**Kick-off: tracked underwater dredging robot**

Contractors who clear silt from ponds, tanks and culverts must now drain them or send in divers. We will build a remote-controlled tracked robot that drives along the bottom, gathers silt and pumps it ashore. Volume is 60 a year.

**Work**
- Clear a strip at least 400 mm wide, to 30 mm below the tracks.
- Deliver 80 m³/h at low lift, or 20 m of head at low flow, not both together. Pass 15 mm stones.
- Raise 25 kg at the front edge of the head.
- Travel at 15 m/min and take ramps of 15 degrees, up and down.
- Work at 15 m depth, IP68, in mud and grit.
- Let the operator ashore see ahead and behind. Everything stops if the link is lost.

**Access**
- Fit an opening 1,700 long, 700 wide and 850 mm high, without the lines to shore.
- Weigh at most 400 kg, for the site crane.
- Survive a 4 kN pull on its tether when it is dragged out.

**Interfaces, all fixed**
- The existing shore unit gives 95 L/min of oil at up to 25 MPa through 50 m of 19 mm bore hose. Pressure and return end in G3/4 threads, the leak-oil line in G1/2.
- It also gives 60 L/min of clean water at 6 bar, and 48 V DC at up to 330 W with data and video pairs.
- Slurry leaves in a 90 mm hose.

**Maker**
A plate-work and welding shop with its own machining. Its deburring drum takes pieces up to 300 mm long; longer edges are done by hand. Its foundry pours no white iron.

---

## What the bottom of a pond asks for

- **Depth:** 15 m is 1.5 bar. I size the hull for 2 bar.
- **Digging:** the head can't press harder than the robot's weight, 300 kg × 9.81 = 2.9 kN. The front edge is 432 mm from the lift pivot, so this needs 1,270 N·m. The 25 kg load adds only 106 N·m.
- **Caught head:** with the tracks bogged, the cylinders set the force, so they need relief valves.
- **Stones:** every passage behind the inlet must be wider than the inlet.

## Where pump, valves and drives go

| Question | Chosen | Alternative | Why it loses |
|---|---|---|---|
| Valves | In a dry hull | Ashore | Five functions need ten 50 m hoses and a drain, not three oil lines |
| Slurry pump | Upright on the head, over a short duct | In the hull | A 90 mm suction hose would have to flex through 37 degrees beside the pivot |
| Auger drive | Gearbox in the middle, motor above | Motor on one hood end | 313 + 256 + 146 = 715 mm wide with the other track; the opening is 700 |
| Head lift | Two cylinders, one each side | One in the middle | The pump and auger motor stand there |

The hull lies above the tracks. The head hinges on cheeks at its nose. The hood is 512 mm wide. Two augers of opposite hand bring silt to the middle, and 48 openings of 18 × 20 mm lead to the duct.

## Keeping 2 bar out of a flat box

The lid is 8 mm S355 over a 447 × 290 opening: 0.5 × 0.2 × 290² / 8² = 131 MPa. Two 40 × 20 rails stiffen the 5 mm floor. Its widest free strip is 162 mm: 0.2 × 162² / (2 × 5²) = 105 MPa. That takes the rails as rigid, but they span the hull's 513 mm and bend with the floor, which adds stress to both. This has to be worked out before release, and the rails made deeper if it is too much. Lid threads are blind, and each hose passes the wall in a welded socket. Two probes report oil or water on the floor. A relief valve lets out pressure if a hose leaks inside.

## Force on each axis

| Axis | Needs | Gets |
|---|---|---|
| Each track | Half the weight as pull: 1.47 kN × 0.102 m = 150 N·m | 300 N·m from a 200 cm³ orbital motor, direct |
| Lift | 1,270 N·m | 2 × 18.4 kN × 0.087 m = 3,200 N·m at its worst angle |
| Auger | 250 N·m, allowed for packed silt | 140 × 2 = 280 N·m, less gear loss; gearbox rated 300 |
| Impeller | About 49 N·m in silt, estimated | 25 cm³ × 15 MPa / 2π = 60, about 56 after losses |

The pump motor's 15 MPa is what remains of 25 after 3.2 in the hoses, 0.6 in the couplings, 2 in regulator and reducer and 4.2 in the valve.

Flow is tight: pump 66, auger 17, tracks 12 and lift 2 make 97 L/min against 95. With everything at full speed, something slows slightly, so the pump's flow regulator must be reset from 66 to 64 before its trials.

**Tracks.** A spring holds each idler forward with 279 N/mm × 28 mm = 7.8 kN. That exceeds twice the peak track pull, 2 × 380 / 0.102 = 7.5 kN, so reversing doesn't slacken the track. A stone in the track can push the idler back 18 mm, to 12.8 kN. The two 6204 bearings then carry 6.4 kN each, close to their static rating. The travel motor's own bearings carry the sprocket, 65 mm from the flange; its maker must confirm that load.

## Passing stones and surviving grit

The impeller is 164 mm across, with three open vanes. Between its rim and the volute there are nearly 24 mm, so what passes the 18 mm inlet passes the pump. White iron would wear longest, but the foundry doesn't pour it, so the impeller is 42CrMo4 hardened to 50 HRC. It runs over a replaceable wear plate. An oil chamber between two seals protects the pump bearings.

Clean water feeds three 4 mm nozzles over the hood. At 20 L/min each the jets leave at 27 m/s and loosen packed silt.

## Making sixty a year

No piece repays a stamping die at this volume. Plate is laser cut, so shapes are flat outlines with few bends.

| Pieces | Material | Process | What it asks of the shape |
|---|---|---|---|
| Hull sides, nose, rear plate, lid flange | S235 | Laser, bend, weld | Long edges brushed by hand |
| Hull floor, lid, cheeks, track beams, hood, arms | S355 | Laser, some rolled, weld | Pin holes reamed in line after welding |
| Sprockets, wear plate | Wear steel 450 HB | Laser | Flat outlines |
| Rollers; idlers | C45; ductile iron | Turning; sand casting | Bearing seats cut from each end |
| Roller and idler axles | Stainless 304 | Turning | Threads in the ends |
| Drive and pump shafts | Stainless 420 | Turning, milling | Keyed ends |
| Volute; pump housing | Ductile iron; cast iron | Sand casting | Draft, stock on machined faces |
| Impeller | 42CrMo4 | Investment casting | Bore ground after hardening |
| Water pipes | S235 | Tube bending | One bend radius |
| Tether jaws | Acetal | Milling | One outline, used both ways up |
| Electronics box and lid | Aluminium 5052 | Laser, bend | Open corners |

Bought: rubber tracks, motors, gearbox, cylinders, valves, bearings, seals, lamps, cameras, hoses, their sleeves and the lifting frame.

## Lines that bend with the head

Oil hoses to the head loop widely enough for the lift's whole range, -14 to +23 degrees. They must be tight-bend types: 45 mm least radius for DN8 and 70 for DN12. Confirm these figures when ordering.

The tether meets an arm angled 30 degrees to the left, where jaws grip each line. A rope shorter than the hoses takes the pull to an eye under the arm. At 4 kN straight up, the arm sees 4,000 × 156 mm / 8,500 mm³ = 73 MPa.

Five valve coils at once, two lamps and two cameras take 150 + 18 + 36 = 204 W. The valves spring back to neutral when power stops; on a lost signal the driver board's software, not in the model yet, must switch their coils off after 0.5 s, which is 0.14 m of travel at 17 m/min.

## Assembly and service

1. Weld the hull, ream its pin holes, leak test and paint.
2. Fit valves, inner hoses and electronics through the lid opening, then close the lid.
3. Build the track units and bolt them to the cross members.
4. Machine the welded head; fit augers, gearbox, motor and pump.
5. Set the head and cylinders in place and pin them, then add pipes, outer hoses, lamps and guards.

The water hoop crosses the lid's rear, so it comes off before the lid. A hatch under the pump's eye clears the duct.

## Check against the brief

| Target | Verdict |
|---|---|
| 60 a year | No stamping dies needed; the shop's hours per robot are to be worked out |
| 1,700 × 700 × 850 mm | Met: 1,507 long, about 1,550 with the head raised; 627 wide; 710 high, about 750 over the hose loops |
| 400 kg | To be weighed with ballast and lifting frame; estimated at 300 without them, perhaps a tenth more |
| 400 mm strip, 30 mm deep | Depth met: the edge reaches 47 below the tracks. Width: the same edge cuts 500, but the flights cover only 469 − 119 = 350; whether the silt in the middle 119 slides under the gearbox to the openings is to be tested |
| 80 m³/h or 20 m | To be tested |
| 15 mm stones | Met: 18 |
| 25 kg at the front edge | Met on level ground: even with the whole robot's weight at the edge it needs 1,270 + 106 N·m, and the lift gives 3,200 |
| 15 m/min | Met by calculation: 26.7 rpm × 0.64 m = 17 |
| 15 degree ramps | Missed downhill under water with the head up and loaded: it tips at about 8 degrees, estimated; grip uphill to be tested |
| 15 m, IP68 | Lid holds 2 bar by calculation, at 131 of 355 MPa; floor not shown until its rails are worked out; the rest and the seals to be tested |
| View, stop on lost link | Cameras and lamps front and rear; the view past the hoses and through stirred silt is to be tested. Valves go to neutral without power; the stop on a lost signal is to be tested |
| 4 kN tether pull | Straight up, met for the arm, at 73 of 235 MPa, but missed for the hoses, which fold too tightly at the jaws; missed from square to the right, where two hoses take the pull; other directions to be tested |
| Shore oil, water and power | Threads met, G3/4 and G1/2; power met, 204 of 330 W before converter losses; water flow through the nozzles to be tested; oil 2 L/min short with all drives at full speed |
| 90 mm slurry hose | Met: 89 mm spigot |

Weak spots:
- Drive down ramps with the head low, or backwards. Ballast low at the rear must carry the tipping angle past 15 degrees; its mass has to be worked out, uphill too, within the 400 − 330 − 20 = 50 kg that the lifting frame leaves.
- The hood is narrower than the 580 mm over the tracks, and the middle 119 mm has no flights, so passes must overlap. Silt there has to slide under the gearbox, which leaves 105 − 68 = 37 mm to the hood for a cut of 30. If the first trial leaves a ridge, the head must change before release.
- Lift only on four upright legs from a spreader frame; sloping rear legs would bear on the water hoop. The frame goes out with every robot. It is rated for 500 kg and weighs at most 20. Its legs hang over the eyes, 595 mm apart lengthwise, 356 across in front and 270 at the rear, and its top chains adjust until the robot hangs level. The legs are at least 400 long: from the front eyes, 432 above the ground, they hold the frame at 832, clear of the hose loops at about 750.
- Don't tow from square to the right, where the pressure and water hoses come taut before the rope, or straight up, where the hoses fold at the jaws. All hoses need more length beyond the jaws, until the rope pulls first from every side and none bends below its least radius.
- If the hood's front edge is hooked while the robot is bogged, a full lift bends its 5 mm floor. The edge needs a stiffening bar, or the rod-side reliefs a lower setting; either has to be worked out before release.
- Some hose loops lean on their neighbours; check them for chafing. Woven nylon sleeves cover them where they touch, slid on before the ends are crimped and then tied in place.

## Not yet fit for ramp or tow

The model that follows still lacks the ballast and the longer hoses. Both hold up its release, and so do the hull floor's rails, the hood's front edge, the driver board's software and any ridge that the first trial in silt leaves in the middle. The lifting frame and the hose sleeves aren't drawn either; they are bought as described above.

design.py (build123d, millimetres) builds the pieces and their assembly, and ends with product, the parts list, where each made piece names the folder of its shop programs. Its other words: bodies: what moves as one, the first standing still; joins: how the copies of a body hold; joints: a tree, each at 0 in the pose drawn; stops: copies that meet at the end of a range; loops: pins that close a linkage; couples: gears, screws, belts and cables; springs: their two ends; cables: drawn only; order: each copy with the way it comes from, and how far; show: about six seconds of the product at work; digs: goes into the ground; yearly: how many are made in a year; spec: the ratings, loads, sizes and flows of such a product; drives: what moves each axis; tools: tool points with their payload. Part 1 of 6:

FILE: design.py
import functools
import math

from build123d import *


SIDES = (-1, 1)  # right, left
PITCH = {3: 0.5, 4: 0.7, 5: 0.8, 6: 1, 8: 1.25, 10: 1.5, 12: 1.75, 14: 1.5, 16: 2, 72: 2}
CLEAR = {3: 3.4, 4: 4.5, 5: 5.5, 6: 6.6, 8: 9, 10: 11, 12: 13.5, 16: 17}
PORT, MAIN_PORT, PORT_PITCH = 20.955, 26.441, 1.814  # G1/2 and G3/4, ISO 228
PLUG, PLUG_PITCH, PLUG_L = 8, 1, 8  # M8 x 1 taper plug, DIN 906
GLAND, GLAND_PITCH = 16, 1.5  # M16 x 1.5 entry thread, EN 60423
WELD_GAP = 0.3
TIGHT = 0.008  # on the radius of a bearing seat: N7 in a bore, m5 on a shaft

# Hull, to the inner faces of its plates
HULL_T = 5
HULL_REAR, HULL_HALF, HULL_BOTTOM = 13, 262, 275
FLOOR_Z = HULL_BOTTOM + HULL_T
CREASE_Z, CREASE_FRONT, SHOULDER_TOP = 373, 494, 457
NOSE_TIP_X, NOSE_TIP_HALF, NOSE_TIP_Z, FLOOR_FRONT = 583, 203, 346, 526  # the nose clears the pump motor by 9 when the cylinders bottom
WING_X, WING_Z = -28, 307
LID_REAR, LID_FRONT, LID_HALF, LID_T, GASKET_T, GASKET_SQUEEZE = -2, 501, 173, 8, 2.5, 0.5
FLANGE_TOP, FLANGE_T, FLANGE_W = 464, 20, 28
LID_SCREWS_ALONG, LID_SCREWS_ACROSS, LID_THREAD = 6, 5, 12
SOCKET_D, MAIN_SOCKET_D, SOCKET_L, SOCKET_OUT = 30, 40, 30, 15  # sockets stand 18 or more from each other and from the glands, for the torch
UPPER_SOCKETS = [(80, -68), (82, 102), (35, 126)]  # down the slope, across: pump feed, pump return, drain
LOWER_SOCKETS = [(58, y) for y in (-124, -70, 70, 124)]  # auger and lift lines
MAIN_Y, MAIN_Z, RELIEF_AT = 67, 412, (115, 335)
MAIN_SOCKETS = [(-MAIN_Y, MAIN_Z), (MAIN_Y, MAIN_Z), RELIEF_AT]  # pressure, return, relief valve
DRAIN_SOCKET, BILGE_AT = (215, 340), (120, 0)  # the case drain, and a plug in the floor to drain, bleed and vacuum test the hull
FLOOR_SOCKETS_X, FLOOR_SOCKETS_Y = (370, 418), 126  # travel lines
NOSE_GLANDS = [(38, -148), (38, 172)]
REAR_GLANDS, CONNECTOR_AT = [(-160, 350), (160, 350)], (-28, 385)  # rear camera and lamp
PAD_D, PAD_H, CAMERA_POST_H, BOSS_D, BOSS_H = 40, 20, 35, 18, 12
RAIL_FROM, RAIL_TO, RAIL_W, RAIL_H = 12, 522, 40, 20  # two rails brace the floor against 2 bar of water
EYE_X, EYE_REAR_Y, EYE_THREAD = 570, 135, 20  # the robot is lifted on four upright legs from a spreader frame, which keeps them off the water pipe

# Cheeks and lift
LIFT_Y, CHEEK_T, CORE_T = 178, 10, 25
PIVOT, ANCHOR, EAR_R = (740, 285), (694, 412), 22
CHEEK_TOP, CHEEK_NECK, CHEEK_HOLLOW = 410, 655, (694, 352)
CHEEK_WINDOW = [(584, 380), (640, 380), (679, 338), (640, 297), (577, 297), (612, 346)]
GUSSET_T = 6  # behind each cheek a gusset braces the nose and ties it to the shoulder
GUSSET_Y = LIFT_Y + CORE_T / 2 + CHEEK_T - GUSSET_T / 2  # in line with the cheek's outer face, which keeps its weld off the gland's thread
GUSSET_BACK, GUSSET_BACK_Z, GUSSET_R = 485, (408, 340), 30  # its back clears the pump's return hose
GUSSET_TOE_X, GUSSET_TOE_H, GUSSET_FOOT_Z, GUSSET_SNIPE = 450, 8, 290, 4  # it ends above the floor, which flexes with the depth
PIN_D, PIN_PLAY, PIN_L, PIN_HEAD = 20, 0.1, 69, 10  # greased shoulder bolts, in holes that are reamed in line after welding
LIFT_RANGE = [-14, 22.9]  # the ends of the cylinders' stroke
BARREL_D, BORE_D, ROD_D, CLOSED, STROKE = 50, 40, 22, 284, 70
CYLINDER_EYE_D, EYE_W, EYE_BUSH_W = 40, 20, 24  # plain eyes: flanged bushes place the barrel between its cheeks, and the rod's eye floats 2.5 each way
BARREL_FROM, BARREL_TO, BARREL_PORTS, PORT_HEIGHT = 26, 232, (58, 190), 40

# Running gear
TRACK_Y, TRACK_W, WHEEL_Z, SPROCKET_X = 216, 148, 125, 54
TRACK_PITCH, TRACK_LINKS, TEETH = 64, 27, 10
WHEEL_R, CARCASS_T, HORN_H, HORN_GAP = 98, 12, 15, 22
PITCH_R = TEETH * TRACK_PITCH / (2 * math.pi)
WHEEL_BASE = (TRACK_LINKS - TEETH) * TRACK_PITCH / 2
IDLER_X = SPROCKET_X + WHEEL_BASE
SPROCKET_T, SPROCKET_TIP_R, SPROCKET_BORE, SPROCKET_PCD = 15, 109, 50, 70
BEAM_T, BEAM_IN, BEAM_BOTTOM, BEAM_TOP = 6, 44, 48, 175
BEAM_REAR, BEAM_FRONT, HORN_FRONT = 184, 490, 632
BEAM_OUT = BEAM_IN + BEAM_T
ROLLERS_X, ROLLER_R = (235, 335, 435), 39
ROLLER_Z = WHEEL_Z - WHEEL_R + ROLLER_R
MOTOR_PLATE_T, MOTOR_PLATE_R = 15, 72
STRAP_END = BEAM_FRONT - 9  # the motor plate's strap leaves room for the weld round its end
MOTOR_Y = TRACK_Y - BEAM_OUT - MOTOR_PLATE_T
FORK_T, FORK_H, FORK_IN, FORK_X, BRIDGE_T, RECOIL = 8, 40, 35.5, 476, 20, 18
BULKHEAD_X, BULKHEAD_T, BEAM_END_T, SLIDE_D = 260, 10, 8, 26
# 279 N/mm: 7.8 kN of preload against twice the peak track pull, 7.5 kN, and 12.8 kN on the stop
SPRING_WIRE, SPRING_D, SPRING_COILS, SPRING_FITTED, SPRING_FREE, SEAT_T = 13, 66, 7, 160, 188, 8
SPRING_X = BULKHEAD_X + BULKHEAD_T + SEAT_T
TENSION_ROD_L, SPANNER_WINDOWS_X, SPANNER_WINDOW = 270, (246, 460), (24, 75)  # the rear nuts set the track, the front nut the preload
SEAL_W, SEAL_H, LIP_SQUEEZE = 10, 6, 0.6  # cassette seals of rollers, idlers and auger
ROLLER_BEARING, IDLER_BEARING, CLIP_ROOM, AXLE_FLOAT = (15, 35, 11), (20, 47, 14), 2, 0.1  # a circlip lies between each outer ring and its seal
# Bore circlips DIN 472: groove's diameter and width, thickness, lug, width opposite the gap, plier hole, gap
ROLLER_CLIP, IDLER_CLIP, PUMP_CLIP = (37, 1.6, 1.5, 5.4, 3.4, 2.5, 6.8), (49.5, 1.85, 1.75, 6.4, 4.4, 2.5, 7.3), (78, 2.65, 2.5, 7.8, 6.6, 3, 9)
CROSS_X, CROSS_T, CROSS_HALF, CROSS_FLANGE = (225, 500), 8, 132, 52
CROSS_BOLT_X, CROSS_BOLT_Y, CROSS_BOLTS_Z = 33, 80, (103, 147)
CROSS_WINDOW, CROSS_WINDOW_Y, CROSS_WINDOW_Z = (58, 44, 16), 69, 198  # a window for each track's hoses; the web between them carries the hull
GUARD_X, GUARD_Y, GUARD_Z, GUARD_T = 315, 306, 103, 3
GUARD_HALF, GUARD_FLAT, GUARD_END_R, GUARD_LIP, GUARD_LIP_ANGLE = 357, 66, 78, 20, 35
GUARD_BOLTS = [(-120, 50), (120, 50), (-94, 0), (94, 0)]
CHEVRON_TIPS, CHEVRON_L, CHEVRON_HALF, CHEVRON_W = (246, 321), 45, 40, 24

# Head: X forward and Z up in the hood, about the auger's axis
AUGER_AT, HEAD_LEAN = (998, 0, 151), 10
HOOD_R, HOOD_T, HOOD_HALF, END_T = 110, 5, 250, 6
HOOD_TOP_FRONT, HOOD_WRAP, HOOD_FLOOR = 72, 163, 104
HOOD_NOSE, LIP_X, LIP_T, LIP_TOP = (118, -24), 56, 10, 141
INLET_FROM, INLET_ARC, INLET_STEP, INLET_ROWS = 154, 10, 13, 4  # in degrees round the hood
INLET_COLUMNS, INLET_W, INLET_BAR = 12, 20, 5  # what passes these 18 x 20 openings passes between the vanes' tips and the volute
ROD_PIN, ARM_T, BUSH_D = (32, 145), 20, 25
AUGER_R, AUGER_TUBE_D, AUGER_SHAFT, FLIGHT_T, FLIGHT_PITCH, FLIGHT_FROM = 95, 50, 30, 5, 170, 62
FLIGHTS, FLIGHT_WRAP, FLIGHT_START = 2, 179.6, 130  # each is half a turn, less the gap for its butt weld
GEARBOX_HALF, GEARBOX_TOP, GEARBOX_RATIO, DRIVE_X = 48, 70, 2, -26  # ratio and offset
AUGER_FROM, AUGER_TO, CROSS_SCREWS, CROSS_HOLE = 50, 236, (84, 220), 10.2
PEDESTAL, PEDESTAL_WALL, PEDESTAL_TOP, SEAT_PLATE_T, TIE = 100, 5, 170, 15, 36
GEARBOX_PILOT, GEARBOX_PILOT_H, GEARBOX_SEAT_T = 62, 4, 10
PEDESTAL_POST_Y, PEDESTAL_POST_T, PEDESTAL_PAD, PEDESTAL_LAND, WELL_GAP = 62, 15, 30, 1, 2  # the pedestal hangs through the hood from two posts
PEDESTAL_SCREW_X, PEDESTAL_THREAD, DOWEL_X, DOWEL_D, DOWEL_L = 41, 18, -28, 6, 20
JAW_D, JAW_HUB, JAW_GAP, JAW_FLOAT = 65, 35, 20, 2  # size 28 jaw coupling
CAP_D, CAP_T, CAP_PCD, HOUSING_PROUD, HOUSING_NOSE = 90, 7, 78, 12, 70
DUCT_TOP, DUCT_TOP_T, DUCT_T = 60, 10, 4
DUCT_PLAN = [(-92, 160), (-305, 116), (-376, 58)]
DUCT_FLOOR_ANGLE, DUCT_SLOPE, DUCT_FLOOR_T = 204, 16, 6
HATCH_D, HATCH_OPENING, HATCH_PCD = 154, 110, 132  # clean-out under the pump's eye
SPRAY_X, SPRAY_Z, SPRAY_D, SPRAY_HALF, NOZZLES_Y, NOZZLE_ANGLE = 67, 229, 20, 205, (-165, 0, 165), 150
NOZZLE_SEAT, NOZZLE_BORE = 10, 4
BAR_END_LEANS = (20, 14)  # each swivel elbow leans back so far, to suit the length of its hose
TWIN_Y, TWIN_SPAN, TWIN_HALF_H, TWIN_BASE_T, STAND_X, STAND_T, STAND_W = 87, 36, 18.5, 3, 8, 8, 30
SPLIT_AT, SPLIT_Z = (-135, 39), (285, 198)

# Orbital motors: SAE A two-bolt flange
ORBIT_PILOT, ORBIT_BOLTS, ORBIT_FLANGE, ORBIT_D, ORBIT_L = 82.55, 106.4, 16, 95, 140
ORBIT_PORTS, ORBIT_PAD, ORBIT_SEAT = [(-18, 38), (18, 62)], 45, 82.6
TAPER_L, TAPER_D, TAPER_KEY = 36, 35, 6  # 1:10, ISO/R 775
JOURNAL_D, JOURNAL_FROM, JOURNAL_TO = 45, 20, 60  # each motor holds its shaft in bearings of its own
SHAFT_D, KEY_W, KEY_H, KEY_L, KEY_DEPTH, KEY_PLAY = 25, 8, 7, 28, 4, 0.04  # DIN 6885 key
MOTOR_KEY_W, MOTOR_KEYWAY = 7.98, 8.07  # the auger and pump motors plug in blind: h9 keys in sliding D10 keyways, each at the middle of its band

# Pump: Z up from the top of the duct
PUMP_X, WEAR_T, EYE_D, FOOT_GASKET_T, FOOT_GASKET_SET = -256, 8, 110, 2, 1.6
TONGUE_R, CHAMBER_R, THROAT_ANGLE, VOLUTE_WALL = 107, 109, 263, 7  # two tangent arcs: the gap to the vanes grows from 25 at the tongue to 29 at the throat
CHAMBER_TOP, CHANNEL_TOP = 65, 55  # the roof is left as cast, 5 above the impeller
FOOT_R, FOOT_TOP, FOOT_SCREW_R, FOOT_ANGLES = 133, 22, 125, (20, 79, 138, 194, 250)
OUTLET_AT, OUTLET_R, OUTLET_FLAT, OUTLET_TOP, OUTLET_SEAT, OUTLET_DEPTH = (120, -96), 56, 168, 82, 82, 20
CHANNEL_W, OUTLET_BORE, CHANNEL_SCREW, OUTLET_LUGS, LUG_R = 58, 68, (60, -136), [(148, -156), (146, -28)], 10
OUTLET_SCREWS, OUTLET_SCREW_Z = (90, 210), 72
SPIGOT_THREAD, SPIGOT_PILOT, OUTLET_FLANGE_T = 72, 76, 4  # the outlet's M72 x 2 thread lies in a pressed and pinned bush, as the volute can't be swung about it
VOLUTE_TOP, HOUSING_TOP, HOUSING_PILOT, HOUSING_FOOT_R, HOUSING_PCD = 78, 240, 76, 68, 114
PISTON_FLANGE, PISTON_FLANGE_T, PISTON_PCD, PISTON_PILOT = 90, 18, 100, 80  # ISO 3019-2
PISTON_BEND_Z, PISTON_BEND, PISTON_HEAD, PISTON_PORTS, PISTON_ADAPTOR = 75, 25, 82, 22, 18
DRAIN_X, DRAIN_Z, DRAIN_TOP = 70, 12, 140
IMPELLER_R, VANES, SHROUD_Z, HUB_FROM, HUB_TO = 82, 3, 53, 32, 66
PUMP_BEARINGS, END_FLOAT, SEAL_SEAT_Z, BARRIER_SEAL_Z = (116, 207), 0.3, 82, 108
PUMP_BEARING, TOP_BEARING = (30, 72, 30.2), (45, 75, 16)  # 84 apart; at 2.5 bar and 2500 rpm the lower takes 1.2 kN across and 1.7 kN along, for 21,000 h
OIL_R, OIL_FROM, OIL_TO, OIL_PLUG_Z, OIL_PLUG_ANGLES = 36, 94, 106, 100, (22.5, 202.5)  # an oil chamber between two seals wets the carbide faces
VENT_D, VENT_FROM, VENT_TO = 5, (22.5, 79.3), (68, 86)  # lets the air out from under the face seal, on the high side
SPIGOT_D, SPIGOT_BORE, SPIGOT_H, SPIGOT_AF, SPIGOT_COLLAR = 89, 81, 170, 108, 14

# Water pipes, lamps and tether
PIPE_D, PIPE_WALL, PIPE_BEND, PIPE_Y, PIPE_Z, PIPE_FRONT = 20, 2.5, 40, 254, 433, 522
HOOP_X, HOOP_Z, HOOP_GAP, CLAMP_X, CLAMP_SPAN, CLAMP_BASE_T = 32, 543, 16, 280, 33, 15
SEAT_X, SEAT_Y, SEAT_Z, SEAT_L, SEAT_T_PLATE = 462, 220, 464, 84, 5
LAMP_D, LAMP_BEZEL, LAMP_RISE, YOKE_T, YOKE_IN, RING_SCREWS = 62, 88, 56, 3, 34, [(-20, -28), (20, -28)]
CAMERA_D, CAMERA_BEZEL, CAMERA_RISE, CAMERA_REACH, BRACKET_T, BRACKET_IN = 88, 130, 75, 40, 4, 47
FRONT_CAMERA_X, REAR_CAN_Y, REAR_CAMERA_Z, SHELF_Z, SHELF_REACH = 604, 160, 416, 414, 108
TETHER_ARM, TETHER_TUBE, TETHER_T, TETHER_D = 340, (40, 60, 3), 8, 76
TETHER_SKEW, GRIP_TILT, SLEEVE_AT = 30, 15, (-170, 520)  # the arm points to the left and its jaws lean, so that the hoses reach them in one wide bend
GRIP_HALF, GRIP_DEPTH, GRIP_T, GRIP_SQUEEZE, GRIP_COVER_T = 86, 23, 20, 0.8, 6  # two pairs of jaws squeeze each line of the tether
GRIP_ROWS, GRIP_SCREW_Y, TOW_ALONG, TETHER_CABLE, ROPE_D = (-24, 24), 77, 270, 9, 8
TAIL_L, TAIL_ROOT, TAIL_TIP, WEB_L, WEB_T = 300, 130, 30, 114, 6  # the arm lies on a tail of the floor, and a web ties it to the lid flange

# Inside the hull
MANIFOLD_X, MANIFOLD_L, MANIFOLD_HALF, MANIFOLD_H = 40, 334, 35, 55
STATIONS, STATION_PITCH, FIRST_STATION, SANDWICH_H, VALVE_H = 5, 50, 94, 40, 42
VALVE_SCREWS = [(-15.5, -20.25), (15.5, -20.25), (-15.5, 20.25), (16.25, 20.25)]  # ISO 4401-03
HOLDING_HALF, CARTRIDGE_AF, CARTRIDGE_L, CARTRIDGES = 55, 19, 27, [(-11, 12), (11, 28)]  # each lift line has a counterbalance and a port relief cartridge
MANIFOLD_FEET = [(x, y) for x in (9, MANIFOLD_L - 9) for y in (-22, 22)]
PUMP_PORT_X, FIRST_PORT, PORT_SPACING, SUPPLY_X, PORT_Z = 30, 94, 46, 282, 25  # one row of ports each side, with room for a spanner between them
EXTENSION_L = 72  # brings the hoses' nuts out from under the coils, below the open lid
REGULATOR_X, REGULATOR_THREAD, REGULATOR_PITCH, REGULATOR_DEPTH = 38, 27, 2, 20  # cavity of ISO 7789
BOX_X, BOX_W, BOX_L, BOX_T, BOX_LID_T, BOX_FEET, BOX_POST_H = 415, 110, 186, 2, 5, 45, 96
BOARD_W, BOARD_L, BOARD_T, BOARD_Z, PILLAR_H = 96, 172, 1.6, 12, 30
BOARD_HOLES = [(x, y) for x in (-43, 43) for y in (-62, 62)]
EDGE_PLUGS_X = [-35 + 10.5 * k for k in range(6)] + [32]  # along the left edge; the right edge is the same, turned round
TOP_PLUGS_X, TOP_PLUGS_Y = -42, (-27, -4, 23)  # supply, tether, tilt sensor
BOX_H = BOARD_Z + BOARD_T + PILLAR_H
CONVERTER_AT, CONVERTER_SCREWS, TILT_AT, TILT_SCREWS, LEAK_AT = (0, -12), 32, (0, 52), 24, [(60, 125), (462, 0)]

# Hose ends: hose, ferrule, ferrule's length, spanner, tube, elbow's radius
SMALL, LARGE, WATER, MAIN = (14, 19, 32, 27, 11, 18), (20, 25, 38, 27, 14, 24), (25, 32, 42, 30, 18, 24), (28, 35, 42, 32, 22, 30)
NUT_H, STUD_L, MAIN_STUD_L, NECK, COPPER_T, MAIN_BEND = 18, 12, 14, 7, 1.5, 60
# Hose types by outside diameter, each with the least bend radius that its maker allows at full pressure
TIGHT_BEND = "tight-bend two-braid hose, 28 MPa, beyond SAE 100R19 (Gates M4K class)"
HOSES = {SMALL[0]: {"hose": f"DN8 {TIGHT_BEND}", "min_bend_radius": 45},
         LARGE[0]: {"hose": f"DN12 {TIGHT_BEND}", "min_bend_radius": 70},
         WATER[0]: {"hose": "DN16 rubber water hose with a wire helix, 1 MPa, ISO 4641 type 3", "min_bend_radius": 65},  # 2SN hose is too stiff for these bends
         MAIN[0]: {"hose": "DN19 compact hose, 28 MPa, ISO 18752", "min_bend_radius": 120}}
JUMPER = {"hose": f"DN19 {TIGHT_BEND}", "min_bend_radius": 95}  # the two short hoses to the manifold
SMALL_BEND = 45  # leads two hoses over the volute
LARGE_BEND = 22.5  # leads the pump's feed past the discharge hose
CRIMP_DIES, CRIMP = 8, 0.5  # the flats that the crimping dies leave on a ferrule
GRIPPED = {"drain": (-54, MAIN[0]), "return": (-22, MAIN[0]), "cable": (0, TETHER_CABLE), "water": (22, WATER[0]), "pressure": (54, MAIN[0])}  # place in the jaws and diameter; the main hoses cross, for wide bends


def at(point, z=(0, 0, 1), x=None):
    return Location(Plane(origin=point, x_dir=x, z_dir=z))


def outward(side, x, y, z):
    """Z points away from the robot's middle and Y up."""
    return at((x, side * y, z), (0, side, 0), (-side, 0, 0))


def upright(y):
    """For a plate drawn in side view about its middle plane."""
    return at((0, y, 0), (0, -1, 0), (1, 0, 0))


def polar(r, angle, centre=(0, 0)):
    return centre[0] + r * math.cos(math.radians(angle)), centre[1] + r * math.sin(math.radians(angle))


def between(a, b, u):
    return a[1] + (b[1] - a[1]) * (u - a[0]) / (b[0] - a[0])


def spot(place, *point):
    return (place * Pos(*point)).position


def way(place, *direction):
    return spot(place, *direction) - place.position


def rod(d, start, end, mode=Mode.ADD):
    run = Vector(end) - Vector(start)
    add(Solid.make_cylinder(d / 2, run.length, Plane(origin=start, z_dir=run)), mode=mode)


def hole(d, start, end):
    rod(d, start, end, Mode.SUBTRACT)


def tap_drill(d, pitch=None):
    return round(d - (pitch or PITCH[d]) + 0.001, 1)


def tapped(d, start, along, depth):
    """A blind thread, drilled two pitches deeper."""
    plane, core, floor = Plane(origin=start, z_dir=along), tap_drill(d) / 2, depth + 2 * PITCH[d]
    section = turned([(0, 0), (d / 2, 0), (d / 2, depth), (core, depth), (core, floor), (0, floor + 0.6 * core)])
    add(plane * Solid.revolve(section.face(), 360, Axis.Z), mode=Mode.SUBTRACT)


def block(x, y, z, mode=Mode.ADD):
    add(Solid.make_box(x[1] - x[0], y[1] - y[0], z[1] - z[0], Plane(origin=(x[0], y[0], z[0]))), mode=mode)


def chamfered(points):
    """A third number breaks that corner by so much."""
    out = []
    for before, corner, after in zip(points[-1:] + points[:-1], points, points[1:] + points[:1]):
        here = Vector(corner[:2])
        ends = [here + (Vector(n[:2]) - here).normalized() * corner[2] for n in (before, after)] if len(corner) > 2 else [here]
        out += [(p.X, p.Y) for p in ends]
    return out


def turned(points):
    """The half section of a round piece, as radius and height."""
    return Sketch([Face(Wire.make_polygon([(r, 0, z) for r, z in chamfered(points)]))])


def hexagon(af, z0, z1, place=Location()):
    r = af / math.sqrt(3)
    prism = Solid.extrude(Face(Wire.make_polygon([(*polar(r, 60 * k), z0) for k in range(6)])), (0, 0, z1 - z0))
    edge = 0.08 * af * 0.6
    crown = turned([(0, z0), (0.49 * af, z0), (r + 0.1, z0 + edge), (r + 0.1, z1 - edge), (0.49 * af, z1), (0, z1)])
    add(place * (prism & Solid.revolve(crown.face(), 360, Axis.Z)))


def folded(plane, rows, t, radius):
    """Bent sheet. A row is a corner of one face in the plane, and from where to where the sheet reaches along the plane's normal; the metal lies to the left."""
    points = [Vector(r[:2]) for r in rows]
    runs = [(b - a).normalized() for a, b in zip(points, points[1:])]
    place = lambda p, w: plane.from_local_coords((p.X, p.Y, w))
    left = lambda run: Vector(-run.Y, run.X)
    solids, leg = [], [(points[0], *rows[0][2:])]
    for k in range(1, len(rows)):
        run, (low, high) = runs[k - 1], rows[k][2:]
        turn = math.atan2(run.cross(runs[k]).Z, run.dot(runs[k])) if k < len(runs) else 0
        bent = abs(turn) > 1e-6
        r = radius + t * (turn > 0)
        back = r * math.tan(abs(turn) / 2)
        for n in (k - 1, k + 1) if bent else ():
            share = back / (points[n] - points[k]).length
            low = max(low, rows[k][2] + share * (rows[n][2] - rows[k][2]))
            high = min(high, rows[k][3] + share * (rows[n][3] - rows[k][3]))
        end = points[k] - run * back
        leg.append((end, low, high))
        if bent or k == len(runs):
            rim = [place(p, w) for p, w, _ in leg] + [place(p, w) for p, _, w in leg[::-1]]
            solids.append(Solid.extrude(Face(Wire.make_polygon(rim)), place(left(run) * t, 0) - plane.origin))
        if bent:
            far = end + left(run) * t
            section = Face(Wire.make_polygon([place(end, low), place(end, high), place(far, high), place(far, low)]))
            axis = Axis(place(end + left(run) * math.copysign(r, turn), 0), plane.z_dir * math.copysign(1, turn))
            solids.append(Solid.revolve(section, abs(math.degrees(turn)), axis))
            leg = [(points[k] + runs[k] * back, low, high)]
    return solids[0].fuse(*solids[1:]).clean()


def keyseat(radius, z, width=KEY_W, length=KEY_L, depth=KEY_DEPTH):
    """DIN 6885 seat on the +X side of a shaft."""
    with BuildSketch(Plane.YZ.offset(radius - depth), mode=Mode.PRIVATE) as seat:
        with Locations((0, z)):
            SlotOverall(length, width, rotation=90)
    return seat.sketch


# ---------------------------------------------------------------- hull

shoulder_y = lambda z: between((CREASE_Z, HULL_HALF), (SHOULDER_TOP, LID_HALF), z)
NOSE_TOP, NOSE_TIP, NOSE_FOOT = Vector(LID_FRONT, 0, SHOULDER_TOP), Vector(NOSE_TIP_X, 0, NOSE_TIP_Z), Vector(FLOOR_FRONT, 0, FLOOR_Z)
NOSE_UPPER, NOSE_LOWER = (Plane(origin=a, x_dir=b - a, z_dir=(b - a).cross(Vector(0, 1, 0))).offset(HULL_T) for a, b in ((NOSE_TOP, NOSE_TIP), (NOSE_TIP, NOSE_FOOT)))
CORNER = [Vector(CREASE_FRONT, -HULL_HALF, CREASE_Z), Vector(FLOOR_FRONT, -HULL_HALF, FLOOR_Z), Vector(NOSE_TIP_X, -NOSE_TIP_HALF, NOSE_TIP_Z)]
CORNER_PLANE = Plane(origin=CORNER[0], x_dir=CORNER[1] - CORNER[0], z_dir=(CORNER[1] - CORNER[0]).cross(CORNER[2] - CORNER[0]))
RIDGE = [Vector(LID_FRONT, -LID_HALF, SHOULDER_TOP), Vector(NOSE_TIP_X, -shoulder_y(NOSE_TIP_Z), NOSE_TIP_Z)]
CORNER.append(CORNER_PLANE.intersect(Axis(RIDGE[0], RIDGE[1] - RIDGE[0])))
SHOULDER_UP = Vector(0, HULL_HALF - LID_HALF, SHOULDER_TOP - CREASE_Z).normalized()
REAR_FACE = HULL_REAR - HULL_T
TETHER = at((REAR_FACE, 0, FLOOR_Z + TETHER_TUBE[1] / 2), (-1, 0, 0), (0, 1, 0)) * Rot(0, TETHER_SKEW, 0)
ARM_END = Location((0, 0, TETHER_ARM), (-GRIP_TILT, 0, 0))
LID_GRID = [(i, j) for i in range(LID_SCREWS_ALONG) for j in range(LID_SCREWS_ACROSS) if i in (0, LID_SCREWS_ALONG - 1) or j in (0, LID_SCREWS_ACROSS - 1)]
LID_L, LID_X = LID_FRONT - LID_REAR, (LID_FRONT + LID_REAR) / 2
LID_HOLES = [((LID_L - FLANGE_W) * (i / (LID_SCREWS_ALONG - 1) - 0.5), (2 * LID_HALF - FLANGE_W) * (j / (LID_SCREWS_ACROSS - 1) - 0.5)) for i, j in LID_GRID]
FLOOR_SOCKETS = [(x, side * FLOOR_SOCKETS_Y) for side in SIDES for x in FLOOR_SOCKETS_X]


def nose_x(plane, z):
    return plane.origin.X + plane.x_dir.X * (z - plane.origin.Z) / plane.x_dir.Z


def make_hull_floor():
    half = [(FLOOR_FRONT, HULL_HALF), (REAR_FACE, HULL_HALF), (REAR_FACE, TAIL_ROOT)]
    tip = [spot(TETHER, -side * TAIL_TIP, 0, TAIL_L) for side in SIDES]
    with BuildPart() as floor:
        with BuildSketch():
            Polygon(*half, *[(p.X, p.Y) for p in tip], *[(x, -y) for x, y in half[::-1]], align=None)
            with Locations(FLOOR_SOCKETS + [BILGE_AT]):
                Circle((SOCKET_D + WELD_GAP) / 2, mode=Mode.SUBTRACT)
        extrude(amount=HULL_T)
    return floor.part


def make_hull_side_right():
    wing_front = between((FLOOR_Z, FLOOR_FRONT), (CREASE_Z, CREASE_FRONT), WING_Z)
    peak_rear = between((CREASE_Z, REAR_FACE), (SHOULDER_TOP, LID_REAR), CORNER[3].Z)
    rows = [(-HULL_HALF, HULL_BOTTOM, LID_REAR, FLOOR_FRONT), (-HULL_HALF, WING_Z, WING_X, wing_front), (-HULL_HALF, CREASE_Z, REAR_FACE, CREASE_FRONT),
            (CORNER[3].Y, CORNER[3].Z, peak_rear, CORNER[3].X), (-LID_HALF, SHOULDER_TOP, LID_REAR, LID_FRONT)]
    with BuildPart() as side:
        add(folded(Plane.YZ, rows, HULL_T, HULL_T))
    return side.part


def make_hull_side_left():
    with BuildPart() as side:
        add(make_hull_side_right())
        mirror(about=Plane.XZ, mode=Mode.REPLACE)
    return side.part


def make_nose_plate():
    rows = [(p.X, p.Z, p.Y, -p.Y) for p in (RIDGE[0], CORNER[3], CORNER[2], CORNER[1])]
    with BuildPart() as nose:
        add(folded(Plane.XZ, rows, HULL_T, HULL_T))
        for face, places, d in ((NOSE_UPPER, UPPER_SOCKETS, SOCKET_D + WELD_GAP), (NOSE_LOWER, LOWER_SOCKETS, SOCKET_D + WELD_GAP), (NOSE_UPPER, NOSE_GLANDS, GLAND)):
            with BuildSketch(face):
                with Locations(places):
                    Circle(d / 2)
            extrude(amount=-HULL_T, mode=Mode.SUBTRACT)
    return nose.part


def make_nose_gusset():
    top = between((HULL_HALF, CREASE_Z), (LID_HALF, SHOULDER_TOP), GUSSET_Y + GUSSET_T / 2)
    foot, ridge = ((nose_x(face.offset(-HULL_T), z), z) for face, z in ((NOSE_LOWER, GUSSET_FOOT_Z), (NOSE_UPPER, top)))
    front = [foot, (NOSE_TIP_X, NOSE_TIP_Z, GUSSET_SNIPE), (*ridge, GUSSET_SNIPE)]
    back = [(GUSSET_TOE_X, top), (GUSSET_TOE_X, top - GUSSET_TOE_H)] + [(GUSSET_BACK, z) for z in GUSSET_BACK_Z]
    with BuildPart() as gusset:
        with BuildSketch() as outline:
            Polygon(*chamfered(front + back), align=None)
            fillet(outline.vertices().filter_by_position(Axis.X, GUSSET_BACK - 1, GUSSET_BACK + 1), GUSSET_R)
        extrude(amount=GUSSET_T / 2, both=True)
    return gusset.part


def make_corner_plate():
    with BuildPart() as plate:
        with BuildSketch():
            Polygon(*[tuple(CORNER_PLANE.to_local_coords(p))[:2] for p in CORNER], align=None)
        extrude(amount=HULL_T / 2, both=True)
    return plate.part


def make_rear_plate():
    under = FLANGE_TOP - FLANGE_T
    half = [(HULL_HALF, FLOOR_Z), (HULL_HALF, CREASE_Z), (LID_HALF, SHOULDER_TOP), (LID_HALF, under)]
    with BuildPart() as plate:
        with BuildSketch() as outline:
            Polygon(*half, *[(-y, z) for y, z in half[::-1]], align=None)
            fillet(outline.vertices().filter_by_position(Axis.Y, CREASE_Z - 1, CREASE_Z + 1), HULL_T + 1)
            with Locations(MAIN_SOCKETS):
                Circle((MAIN_SOCKET_D + WELD_GAP) / 2, mode=Mode.SUBTRACT)
            with Locations(DRAIN_SOCKET):
                Circle((SOCKET_D + WELD_GAP) / 2, mode=Mode.SUBTRACT)
            with Locations(REAR_GLANDS + [CONNECTOR_AT]):
                Circle(GLAND / 2, mode=Mode.SUBTRACT)
        extrude(amount=HULL_T)
    return plate.part


def make_lid_flange():
    with BuildPart() as flange:
        with BuildSketch():
            Rectangle(LID_L, 2 * LID_HALF)
            RectangleRounded(LID_L - 2 * FLANGE_W, 2 * (LID_HALF - FLANGE_W), 12, mode=Mode.SUBTRACT)
        extrude(amount=-FLANGE_T)
        for x, y in LID_HOLES:
            tapped(8, (x, y, 0), (0, 0, -1), LID_THREAD)
        for side in SIDES:
            tapped(10, (-LID_L / 2, side * EYE_REAR_Y, -FLANGE_T / 2), (1, 0, 0), EYE_THREAD)
    return flange.part


def make_lid_gasket():
    with BuildPart() as gasket:
        with BuildSketch():
            RectangleRounded(LID_L, 2 * LID_HALF, 3)
            RectangleRounded(LID_L - 2 * FLANGE_W, 2 * (LID_HALF - FLANGE_W), 12, mode=Mode.SUBTRACT)
            with Locations(LID_HOLES):
                Circle(CLEAR[8] / 2, mode=Mode.SUBTRACT)
        extrude(amount=GASKET_T + GASKET_SQUEEZE)
    return gasket.part


def make_lid():
    with BuildPart() as lid:
        with BuildSketch():
            RectangleRounded(LID_L, 2 * LID_HALF, 3)
            with Locations(LID_HOLES):
                Circle(CLEAR[8] / 2, mode=Mode.SUBTRACT)
        extrude(amount=LID_T)
    return lid.part


def collar_section(d, bore, length, edge=0.5):
    return [(bore / 2, 0), (d / 2, 0, edge), (d / 2, length, edge), (bore / 2, length)]


SOCKET_SECTION, PAD_SECTION, BOSS_SECTION = collar_section(SOCKET_D, PORT, SOCKET_L), collar_section(PAD_D, 12, PAD_H), collar_section(BOSS_D, 6, BOSS_H)
MAIN_SOCKET_SECTION = collar_section(MAIN_SOCKET_D, MAIN_PORT, SOCKET_L)
CAMERA_POST_SECTION = collar_section(PAD_D, 12, CAMERA_POST_H)
BOX_POST_SECTION, BOX_POST_THREAD = collar_section(BOSS_D, 0, BOX_POST_H), 12


def make_hull_socket():
    with BuildPart() as socket:
        revolve(turned(SOCKET_SECTION), Axis.Z)
    return socket.part


def make_main_socket():
    with BuildPart() as socket:
        revolve(turned(MAIN_SOCKET_SECTION), Axis.Z)
    return socket.part


def make_hull_pad():
    with BuildPart() as pad:
        revolve(turned(PAD_SECTION), Axis.Z)
    return pad.part


def make_floor_boss():
    with BuildPart() as boss:
        revolve(turned(BOSS_SECTION), Axis.Z)
    return boss.part


def make_camera_post():
    with BuildPart() as post:
        revolve(turned(CAMERA_POST_SECTION), Axis.Z)
    return post.part


def make_box_post():
    with BuildPart() as post:
        revolve(turned(BOX_POST_SECTION), Axis.Z)
        tapped(6, (0, 0, BOX_POST_H), (0, 0, -1), BOX_POST_THREAD)
    return post.part


def cheek_outline():
    gap = lambda z: nose_x(NOSE_UPPER, z) - nose_x(NOSE_LOWER, z)
    tip = between((gap(0), 0), (gap(CHEEK_TOP), CHEEK_TOP), 0)
    heel, bottom = (nose_x(NOSE_LOWER, FLOOR_Z - 2), FLOOR_Z - 2), PIVOT[1] - EAR_R
    with BuildSketch(mode=Mode.PRIVATE) as outline:
        with BuildLine():
            Polyline((PIVOT[0], bottom), (heel[0] + 6, bottom), heel, (nose_x(NOSE_UPPER, tip), tip), (nose_x(NOSE_UPPER, CHEEK_TOP), CHEEK_TOP), (CHEEK_NECK, CHEEK_TOP), polar(EAR_R, 125, ANCHOR))
            ThreePointArc(polar(EAR_R, 125, ANCHOR), polar(EAR_R, 40, ANCHOR), polar(EAR_R, -40, ANCHOR))
            ThreePointArc(polar(EAR_R, -40, ANCHOR), CHEEK_HOLLOW, polar(EAR_R, 85, PIVOT))
            ThreePointArc(polar(EAR_R, 85, PIVOT), polar(EAR_R, 0, PIVOT), (PIVOT[0], bottom))
        make_face()
        fillet(outline.vertices().filter_by_position(Axis.Y, tip - 1, tip + 1), 2 * HULL_T - 1)
        with BuildSketch(mode=Mode.SUBTRACT) as window:
            Polygon(*CHEEK_WINDOW[::-1], align=None)
            fillet(window.vertices(), 6)
    return outline.sketch


def make_cheek_plate():
    with BuildPart() as plate:
        extrude(cheek_outline(), amount=CHEEK_T / 2, both=True)
        with Locations(PIVOT, ANCHOR):
            Cylinder(PIN_D / 2, CHEEK_T, mode=Mode.SUBTRACT)
    return plate.part


def make_cheek_core():
    with BuildPart() as core:
        extrude(cheek_outline(), amount=CORE_T / 2, both=True)
        with Locations(PIVOT, ANCHOR):
            Cylinder(EAR_R + 7, CORE_T, mode=Mode.SUBTRACT)
        tapped(10, (EYE_X, CHEEK_TOP, 0), (0, -1, 0), EYE_THREAD)
    return core.part


def shoulder_face_y(z):
    return shoulder_y(z) + HULL_T / SHOULDER_UP.Z


def make_lamp_seat():
    """Y points to the robot's middle; both gussets stand on the shoulder."""
    t, half, toe = SEAT_T_PLATE, SEAT_L / 2, -16
    inner = lambda z: SEAT_Y - shoulder_face_y(SEAT_Z + z)
    drop = between((inner(0), 0), (inner(-50), -50), toe + 8)
    gusset = [(drop, toe, toe + 8), (-t, toe, inner(-t))]
    rows = [(-half + t, z, -b, -a) for z, a, b in gusset] + [(half - t, z, -b, -a) for z, a, b in gusset[::-1]]
    with BuildPart() as seat:
        add(folded(Plane.XZ, rows, t, t))
        with BuildSketch() as deck:
            with Locations((0, toe)):
                Rectangle(SEAT_L - 4 * t, 2 * (half + toe))
            chamfer(deck.vertices().group_by(Axis.Y)[0], 12)
        extrude(amount=-t)
        hole(40, (0, 0, 0), (0, 0, -t))
        for x, y in RING_SCREWS:
            hole(5, (x, y, 0), (x, y, -t))
    return seat.part


def make_lamp_shelf():
    """The rear lamp stands at the origin; the root lies toward -X."""
    t, half = SEAT_T_PLATE, SEAT_L / 2 + SEAT_T_PLATE
    side = [(half, -30, -SHELF_REACH, -half), (half, -t, -SHELF_REACH, half)]
    with BuildPart() as shelf:
        add(folded(Plane.YZ, [(-y, *rest) for y, *rest in side] + side[::-1], t, t))
        hole(40, (0, 0, 0), (0, 0, -t))
        for x, y in RING_SCREWS:
            hole(5, (x, y, 0), (x, y, -t))
    return shelf.part


def make_clamp_base():
    with BuildPart() as base:
        with BuildSketch():
            RectangleRounded(30, CLAMP_SPAN + 22, 3)
            with GridLocations(0, CLAMP_SPAN, 1, 2):
                Circle(3, mode=Mode.SUBTRACT)
        extrude(amount=CLAMP_BASE_T)
    return base.part


def box_tube(w, h, wall):
    with BuildSketch(mode=Mode.PRIVATE) as section:
        RectangleRounded(w, h, 2 * wall)
        RectangleRounded(w - 2 * wall, h - 2 * wall, wall, mode=Mode.SUBTRACT)
    return section.sketch


def make_tether_arm():
    with BuildPart() as arm:
        extrude(box_tube(*TETHER_TUBE), amount=2 * TETHER_ARM, both=True)
        split(bisect_by=Plane(Rot(0, -TETHER_SKEW, 0)), keep=Keep.TOP)
        split(bisect_by=Plane(ARM_END), keep=Keep.BOTTOM)
    return arm.part


def make_tether_web():
    low, high, tip = FLOOR_Z + TETHER_TUBE[1], FLANGE_TOP - FLANGE_T, REAR_FACE - WEB_L
    with BuildPart() as web:
        with BuildSketch():
            Polygon(*chamfered([(REAR_FACE, low, 6), (REAR_FACE, high), (LID_REAR - 6, high), (tip, low + 10), (tip, low)]), align=None)
        extrude(amount=WEB_T / 2, both=True)
    return web.part


GRIP_SCREWS = [(side * GRIP_SCREW_Y, row) for row in GRIP_ROWS for side in SIDES]


def grip_plate(t, holes):
    with BuildPart() as plate:
        with BuildSketch():
            RectangleRounded(2 * GRIP_HALF, TETHER_TUBE[1] + 16, 4)
            with Locations(GRIP_SCREWS):
                Circle(holes / 2, mode=Mode.SUBTRACT)
            Circle(5, mode=Mode.SUBTRACT)  # vents the arm
        extrude(amount=t)
    return plate.part


def make_tether_plate():
    return grip_plate(TETHER_T, 8)


def make_tether_cover():
    return grip_plate(GRIP_COVER_T, CLEAR[8])


def make_tether_jaw():
    """The lines run along Z in the plane Y = 0; the screws draw two jaws shut on them."""
    with BuildPart() as jaw:
        with BuildSketch():
            Rectangle(2 * GRIP_HALF, GRIP_DEPTH, align=(Align.CENTER, Align.MIN))
            for x, d in GRIPPED.values():
                with Locations((x, 0)):
                    Circle((d - GRIP_SQUEEZE) / 2, mode=Mode.SUBTRACT)
        extrude(amount=GRIP_T / 2, both=True)
        for side in SIDES:
            hole(CLEAR[8], (side * GRIP_SCREW_Y, 0, 0), (side * GRIP_SCREW_Y, GRIP_DEPTH, 0))
    return jaw.part

def make_water_pipe_right():
    corners = [(HOOP_X, -HOOP_GAP, HOOP_Z), (HOOP_X, -PIPE_Y, HOOP_Z), (HOOP_X, -PIPE_Y, PIPE_Z), (PIPE_FRONT, -PIPE_Y, PIPE_Z)]
    with BuildPart() as pipe:
        with BuildLine():
            FilletPolyline(*corners, radius=PIPE_BEND)
        with BuildSketch(Plane(origin=corners[0], z_dir=(0, -1, 0))):
            Circle(PIPE_D / 2)
            Circle(PIPE_D / 2 - PIPE_WALL, mode=Mode.SUBTRACT)
        sweep()
    return pipe.part


def make_water_pipe_left():
    with BuildPart() as pipe:
        add(make_water_pipe_right())
        mirror(about=Plane.XZ, mode=Mode.REPLACE)
    return pipe.part


def make_lamp_ring():
    with BuildPart() as ring:
        with BuildSketch():
            Circle(SEAT_L / 2)
            Circle(25, mode=Mode.SUBTRACT)
            with Locations(RING_SCREWS):
                Circle(CLEAR[5] / 2, mode=Mode.SUBTRACT)
        extrude(amount=YOKE_T)
    return ring.part


def make_lamp_yoke():
    t, w = YOKE_T, 10
    half = [(YOKE_IN, LAMP_RISE), (YOKE_IN, t)]
    with BuildPart() as yoke:
        add(folded(Plane.YZ, [(y, z, -w, w) for y, z in half + [(-y, z) for y, z in half[::-1]]], t, t + 1))
        for side in SIDES:
            rod(2 * w, (0, side * YOKE_IN, LAMP_RISE), (0, side * (YOKE_IN + t), LAMP_RISE))
        hole(CLEAR[5], (0, -50, LAMP_RISE), (0, 50, LAMP_RISE))
    return yoke.part


def make_camera_bracket():
    t, w, eye = BRACKET_T, 15, 10
    with BuildPart() as bracket:
        half = [(BRACKET_IN, 12), (BRACKET_IN, t)]
        add(folded(Plane.YZ, [(y, z, -w, w) for y, z in half + [(-y, z) for y, z in half[::-1]]], t, t + 1))
        for y in (BRACKET_IN + t, -BRACKET_IN):
            with BuildSketch(Plane.XZ.offset(-y)):
                tip = (CAMERA_REACH, CAMERA_RISE)
                with BuildLine():
                    Polyline(polar(eye, 140, tip), (-w, 20), (-w, 12), (w, 12), polar(eye, -30, tip))
                    ThreePointArc(polar(eye, -30, tip), polar(eye, 55, tip), polar(eye, 140, tip))
                make_face()
                with Locations(tip):
                    Circle(CLEAR[6] / 2, mode=Mode.SUBTRACT)
            extrude(amount=t)
        hole(CLEAR[12], (0, 0, 0), (0, 0, t))
    return bracket.part


def make_electronics_box():
    t = BOX_T
    with BuildPart() as box:
        for plane, half, reach in ((Plane.XZ, BOX_W / 2, BOX_L / 2), (Plane.YZ, BOX_L / 2, BOX_W / 2)):
            walls = [(half - t, BOX_H), (half - t, t), (t - half, t), (t - half, BOX_H)]
            add(folded(plane, [(a, z, 2 * t + 1 - reach, reach - 2 * t - 1) for a, z in walls], t, t))
        with BuildSketch(Plane.XZ):  # the plugs pass through both ends
            with Locations((0, BOARD_Z + 8)):
                RectangleRounded(BOX_W - 22, 18, 4)
        extrude(amount=BOX_L, both=True, mode=Mode.SUBTRACT)
        with BuildSketch():
            with Locations(BOARD_HOLES):
                Circle(2.1)
            with Locations((0, -BOX_FEET), (0, BOX_FEET)):
                Circle(CLEAR[6] / 2)
        extrude(amount=t, mode=Mode.SUBTRACT)
    return box.part


LID_UNIT_HOLES = [(x + side * span, y) for (x, y), span in ((CONVERTER_AT, CONVERTER_SCREWS), (TILT_AT, TILT_SCREWS)) for side in SIDES]


def make_box_lid():
    with BuildPart() as lid:
        with BuildSketch():
            RectangleRounded(BOX_W, BOX_L, 4)
            with Locations(BOARD_HOLES):
                Circle(CLEAR[3] / 2, mode=Mode.SUBTRACT)
            with Locations(LID_UNIT_HOLES):
                Circle(2, mode=Mode.SUBTRACT)
            with Locations((-BOX_W / 2, 0)):  # way for three leads
                RectangleRounded(34, 76, 5, mode=Mode.SUBTRACT)
        extrude(amount=BOX_LID_T)
    return lid.part


def make_valve_board():
    with BuildPart() as board:
        with BuildSketch():
            Rectangle(BOARD_W, BOARD_L)
            with Locations(BOARD_HOLES):
                Circle(1.6, mode=Mode.SUBTRACT)
        extrude(amount=BOARD_T)
    return board.part


# ---------------------------------------------------------------- running gear

GUARD_POSTS = [(GUARD_X + x, GUARD_Z + z) for x, z in GUARD_BOLTS]
POST_L, POST_THREAD = GUARD_Y - TRACK_Y - BEAM_OUT, 16
POST_SECTION = [(0, 0), (BOSS_D / 2, 0, 0.5), (BOSS_D / 2, POST_L, 0.5), (0, POST_L)]
CROSS_BOLTS = [(x + turn * CROSS_BOLT_X, z) for x, turn in zip(CROSS_X, (1, -1)) for z in CROSS_BOLTS_Z]
CROSS_TOP = HULL_BOTTOM - RAIL_H
RAIL_BOLTS_X = [x + turn * CROSS_BOLT_X for x, turn in zip(CROSS_X, (1, -1))]
SPROCKET_SCREWS = [polar(SPROCKET_PCD / 2, 36 + 72 * k) for k in range(5)]


def make_hull_rail():
    with BuildPart() as rail:
        with BuildSketch():
            with Locations((RAIL_FROM, 0)):
                RectangleRounded(RAIL_TO - RAIL_FROM, RAIL_W, 4, align=(Align.MIN, Align.CENTER))
            with Locations([(x, 0) for x in RAIL_BOLTS_X]):
                Circle(6, mode=Mode.SUBTRACT)
        extrude(amount=RAIL_H)
    return rail.part


def make_beam_side():
    with BuildPart() as side:
        with BuildSketch():
            Polygon((BEAM_REAR, BEAM_BOTTOM), (BEAM_FRONT - 20, BEAM_BOTTOM), (HORN_FRONT, WHEEL_Z - 26), (HORN_FRONT, WHEEL_Z + 26), (BEAM_FRONT, BEAM_TOP), (BEAM_REAR, BEAM_TOP), align=None)
            with Locations([(x, ROLLER_Z) for x in ROLLERS_X]):
                Circle(CLEAR[8] / 2, mode=Mode.SUBTRACT)
            with Locations((IDLER_X - RECOIL + 40, WHEEL_Z)):  # the idler's slide
                SlotCenterToCenter(80, SLIDE_D + 0.4, mode=Mode.SUBTRACT)
            with Locations([(x, WHEEL_Z) for x in SPANNER_WINDOWS_X]):
                RectangleRounded(*SPANNER_WINDOW, 6, mode=Mode.SUBTRACT)
        extrude(amount=BEAM_T / 2, both=True)
    return side.part


def make_beam_top():
    with BuildPart() as top:
        Box(IDLER_X - WHEEL_R - RECOIL - BEAM_REAR, 2 * BEAM_IN, BEAM_T, align=(Align.MIN, Align.CENTER, Align.MAX))
    return top.part


def make_beam_end():
    with BuildPart() as end:
        with BuildSketch():
            with Locations((0, BEAM_BOTTOM)):
                RectangleRounded(2 * BEAM_OUT, BEAM_TOP + 12 - BEAM_BOTTOM, 8, align=(Align.CENTER, Align.MIN))
        extrude(amount=BEAM_END_T)
    return end.part


def make_spring_bulkhead():
    top = BEAM_TOP - BEAM_T - WHEEL_Z
    with BuildPart() as bulkhead:
        with BuildSketch() as outline:
            with Locations((0, -24)):
                Rectangle(2 * BEAM_IN - WELD_GAP, top + 24, align=(Align.CENTER, Align.MIN))
            chamfer(outline.vertices().group_by(Axis.Y)[-1], BEAM_T + 1)
            Circle(CLEAR[16] / 2, mode=Mode.SUBTRACT)
        extrude(amount=BULKHEAD_T)
    return bulkhead.part


def make_motor_plate():
    motor, low, high = (SPROCKET_X, WHEEL_Z), ROLLER_Z + 16, BEAM_TOP - 2 * BEAM_T
    with BuildPart() as plate:
        with BuildSketch():
            with BuildLine():
                Polyline(polar(MOTOR_PLATE_R, -78, motor), (BEAM_REAR, low), (STRAP_END, low), (STRAP_END, high), (BEAM_REAR, high), polar(MOTOR_PLATE_R, 76, motor))
                ThreePointArc(polar(MOTOR_PLATE_R, 76, motor), polar(MOTOR_PLATE_R, 180, motor), polar(MOTOR_PLATE_R, -78, motor))
            make_face()
            with Locations(motor):
                Circle(ORBIT_SEAT / 2, mode=Mode.SUBTRACT)
            with Locations(CROSS_BOLTS + [(SPROCKET_X + side * ORBIT_BOLTS / 2, WHEEL_Z) for side in SIDES]):
                Circle(6, mode=Mode.SUBTRACT)
        extrude(amount=MOTOR_PLATE_T / 2, both=True)
    return plate.part


def make_cross_member():
    """The web lies between X = 0 and its thickness; all three flanges point to +X."""
    t, low, high = CROSS_T, CROSS_BOLTS_Z[0] - 20, CROSS_BOLTS_Z[1] + 20
    with BuildPart() as member:
        feet = [(CROSS_FLANGE, t - MOTOR_Y), (t, t - MOTOR_Y), (t, MOTOR_Y - t), (CROSS_FLANGE, MOTOR_Y - t)]
        add(folded(Plane.XY, [(x, y, low, high) for x, y in feet], t, t + 2))
        head = [(t, high), (t, CROSS_TOP - t), (CROSS_FLANGE + 2, CROSS_TOP - t)]
        add(folded(Plane.XZ, [(x, z, -CROSS_HALF + 8, CROSS_HALF - 8) for x, z in head], t, t + 2))
        with BuildSketch(Plane.YZ):  # way for the travel hoses
            with Locations([(side * CROSS_WINDOW_Y, CROSS_WINDOW_Z) for side in SIDES]):
                RectangleRounded(*CROSS_WINDOW)
        extrude(amount=t, mode=Mode.SUBTRACT)
        for z in CROSS_BOLTS_Z:
            hole(CLEAR[12], (CROSS_BOLT_X, -MOTOR_Y, z), (CROSS_BOLT_X, MOTOR_Y, z))
        for side in SIDES:
            hole(CLEAR[12], (CROSS_BOLT_X, side * CROSS_BOLT_Y, CROSS_TOP), (CROSS_BOLT_X, side * CROSS_BOLT_Y, CROSS_TOP - t))
    return member.part


def make_guard_post():
    with BuildPart() as post:
        revolve(turned(POST_SECTION), Axis.Z)
        tapped(8, (0, 0, POST_L), (0, 0, -1), POST_THREAD)
    return post.part


def make_track_guard():
    """Drawn as seen from outside, Z outward from its inner face."""
    centre, flat = GUARD_HALF - GUARD_END_R, GUARD_FLAT - 2
    corner = centre + math.sqrt(GUARD_END_R ** 2 - flat ** 2)
    lip_y, lip_z = polar(GUARD_LIP, -GUARD_LIP_ANGLE, (GUARD_FLAT, 0))
    half = [(-lip_y, lip_z, 32 - corner, corner - 32), (-GUARD_FLAT, 0, -corner, corner)]
    with BuildPart() as guard:
        add(folded(Plane.YZ, half + [(-y, z, a, b) for y, z, a, b in half[::-1]], GUARD_T, GUARD_T))
        with BuildSketch():
            SlotOverall(2 * GUARD_HALF, 2 * GUARD_END_R)
            Rectangle(2 * GUARD_HALF + 2, 2 * flat, mode=Mode.INTERSECT)
        extrude(amount=GUARD_T)
        with BuildSketch():
            for tip in CHEVRON_TIPS:
                Polygon((tip, 0), (tip - CHEVRON_L + 2, CHEVRON_HALF), (tip - CHEVRON_L, CHEVRON_HALF - 2), (tip - CHEVRON_W, 0),
                        (tip - CHEVRON_L, 2 - CHEVRON_HALF), (tip - CHEVRON_L + 2, -CHEVRON_HALF), align=None)
            mirror(about=Plane.YZ)
            with Locations(GUARD_BOLTS):
                Circle(CLEAR[8] / 2)
        extrude(amount=GUARD_T, mode=Mode.SUBTRACT)
    return guard.part


def make_sprocket():
    step = 360 / TEETH
    with BuildPart() as sprocket:
        with BuildSketch():
            Circle(WHEEL_R)
            with PolarLocations(0, TEETH, start_angle=step / 2 + 90):
                Polygon((WHEEL_R - 4, -14), (SPROCKET_TIP_R, -7), (SPROCKET_TIP_R, 7), (WHEEL_R - 4, 14), align=None)
            Circle(SPROCKET_BORE / 2, mode=Mode.SUBTRACT)
            with PolarLocations(66, 5):
                Circle(17, mode=Mode.SUBTRACT)
            with Locations(SPROCKET_SCREWS):
                Circle(CLEAR[10] / 2, mode=Mode.SUBTRACT)
        extrude(amount=SPROCKET_T / 2, both=True)
    return sprocket.part


HUB_FLANGE = 12
HUB_SHIFT = TRACK_Y - SPROCKET_T / 2 - HUB_FLANGE - MOTOR_Y  # from the motor's flange to the hub
HUB_SECTION = [(TAPER_D / 2, 0, 0.5), (45, 0, 1), (45, HUB_FLANGE, 1), ((SPROCKET_BORE - 0.3) / 2, HUB_FLANGE), ((SPROCKET_BORE - 0.3) / 2, TAPER_L + 2, 1),
               (TAPER_D / 2 - (TAPER_L + 2) / 20, TAPER_L + 2, 0.5)]
HUB_KEYWAY = TAPER_D / 2 + 2.5


def make_sprocket_hub():
    with BuildPart() as hub:
        revolve(turned(HUB_SECTION), Axis.Z)
        block((0, HUB_KEYWAY), (-TAPER_KEY / 2, TAPER_KEY / 2), (0, TAPER_L + 2), Mode.SUBTRACT)
        with Locations(SPROCKET_SCREWS):
            Cylinder(5, 2 * HUB_FLANGE, mode=Mode.SUBTRACT)
    return hub.part


def both_ways(half, *middle):
    """A section that is the same each side of Z = 0, from its upper half."""
    return [(r, -z, *rest) for r, z, *rest in half[::-1]] + [*middle] + half


def groove(land, r, z, width):
    return [(land, z), (r, z), (r, z + width), (land, z + width)]


def wheel_bore(through, bearing, seat, clip, face):
    """From a wheel's middle outward: shoulder, bearing seat, circlip groove and seal seat."""
    r = bearing[1] / 2 - TIGHT
    return [(through / 2, seat), (r, seat), *groove(r, clip[0] / 2, seat + bearing[2], clip[1]), (r, face, 0.5)]


ROLLER_CLIP_Z, IDLER_CLIP_Z = BEAM_IN - 1 - SEAL_W - CLIP_ROOM, FORK_IN - 1 - SEAL_W - CLIP_ROOM
ROLLER_SEAT, IDLER_SEAT = ROLLER_CLIP_Z - ROLLER_BEARING[2], IDLER_CLIP_Z - IDLER_BEARING[2]  # where the bearings' inner faces lie
ROLLER_NECK_R, ROLLER_NECK = 22, 30
ROLLER_OUTSIDE = [(ROLLER_NECK_R, ROLLER_NECK), (ROLLER_R, ROLLER_NECK), (ROLLER_R, BEAM_IN - 1, 1)]
ROLLER_INSIDE = wheel_bore(30, ROLLER_BEARING, ROLLER_SEAT, ROLLER_CLIP, BEAM_IN - 1)
IDLER_OUTSIDE = [(WHEEL_R - 0.3, HORN_GAP / 2 - 1.5, 1.5), (84, HORN_GAP / 2 - 1.5), (78, 6), (40, 7, 1.5), (33, 17), (32, FORK_IN - 1)]  # a dished web with ribs
IDLER_INSIDE = wheel_bore(40, IDLER_BEARING, IDLER_SEAT, IDLER_CLIP, FORK_IN - 1)
ROLLER_SECTION, IDLER_SECTION = both_ways(ROLLER_OUTSIDE) + both_ways(ROLLER_INSIDE)[::-1], both_ways(IDLER_OUTSIDE, (WHEEL_R, 0)) + both_ways(IDLER_INSIDE)[::-1]
# Both hubs are filled with oil through a plug, so that the depth puts no pressure across their seals
ROLLER_PLUG, IDLER_PLUG, PLUG_THREAD, IDLER_OIL_WAY = at((ROLLER_NECK_R, 0, 0), (1, 0, 0)), at((37, 0, 11.3), (10, 0, 7)), 11, 25


def make_roller():
    with BuildPart() as roller:
        revolve(turned(ROLLER_SECTION), Axis.Z)
        hole(PLUG, ROLLER_PLUG.position, spot(ROLLER_PLUG, 0, 0, -PLUG_THREAD))
    return roller.part


IDLER_RIBS = 5


def ribbed_idler(section):
    """The ribs are drafted both ways from the middle plane and blend into the web; the oil plug lies between two of them."""
    across = lambda r, h: Wire.make_polygon([(r, y, z) for y, z in ((-6, 0), (-4, h), (4, h), (6, 0), (4, -h), (-4, -h))])
    rib = Solid.make_loft([across(33, 14), across(85, 9)], True)
    with BuildPart() as wheel:
        revolve(turned(section), Axis.Z)
        add([rib.rotate(Axis.Z, 360 * (k + 0.5) / IDLER_RIBS) for k in range(IDLER_RIBS)])
        fillet(wheel.edges(Select.NEW), 2)
    return wheel.part


def make_idler():
    wheel = ribbed_idler(IDLER_SECTION)
    with BuildPart() as idler:
        add(wheel)
        hole(PLUG, spot(IDLER_PLUG, 0, 0, 1), spot(IDLER_PLUG, 0, 0, -PLUG_THREAD))
        hole(tap_drill(PLUG, PLUG_PITCH), IDLER_PLUG.position, spot(IDLER_PLUG, 0, 0, -IDLER_OIL_WAY))
    return idler.part


ROLLER_THREAD, IDLER_THREAD = 16, 17
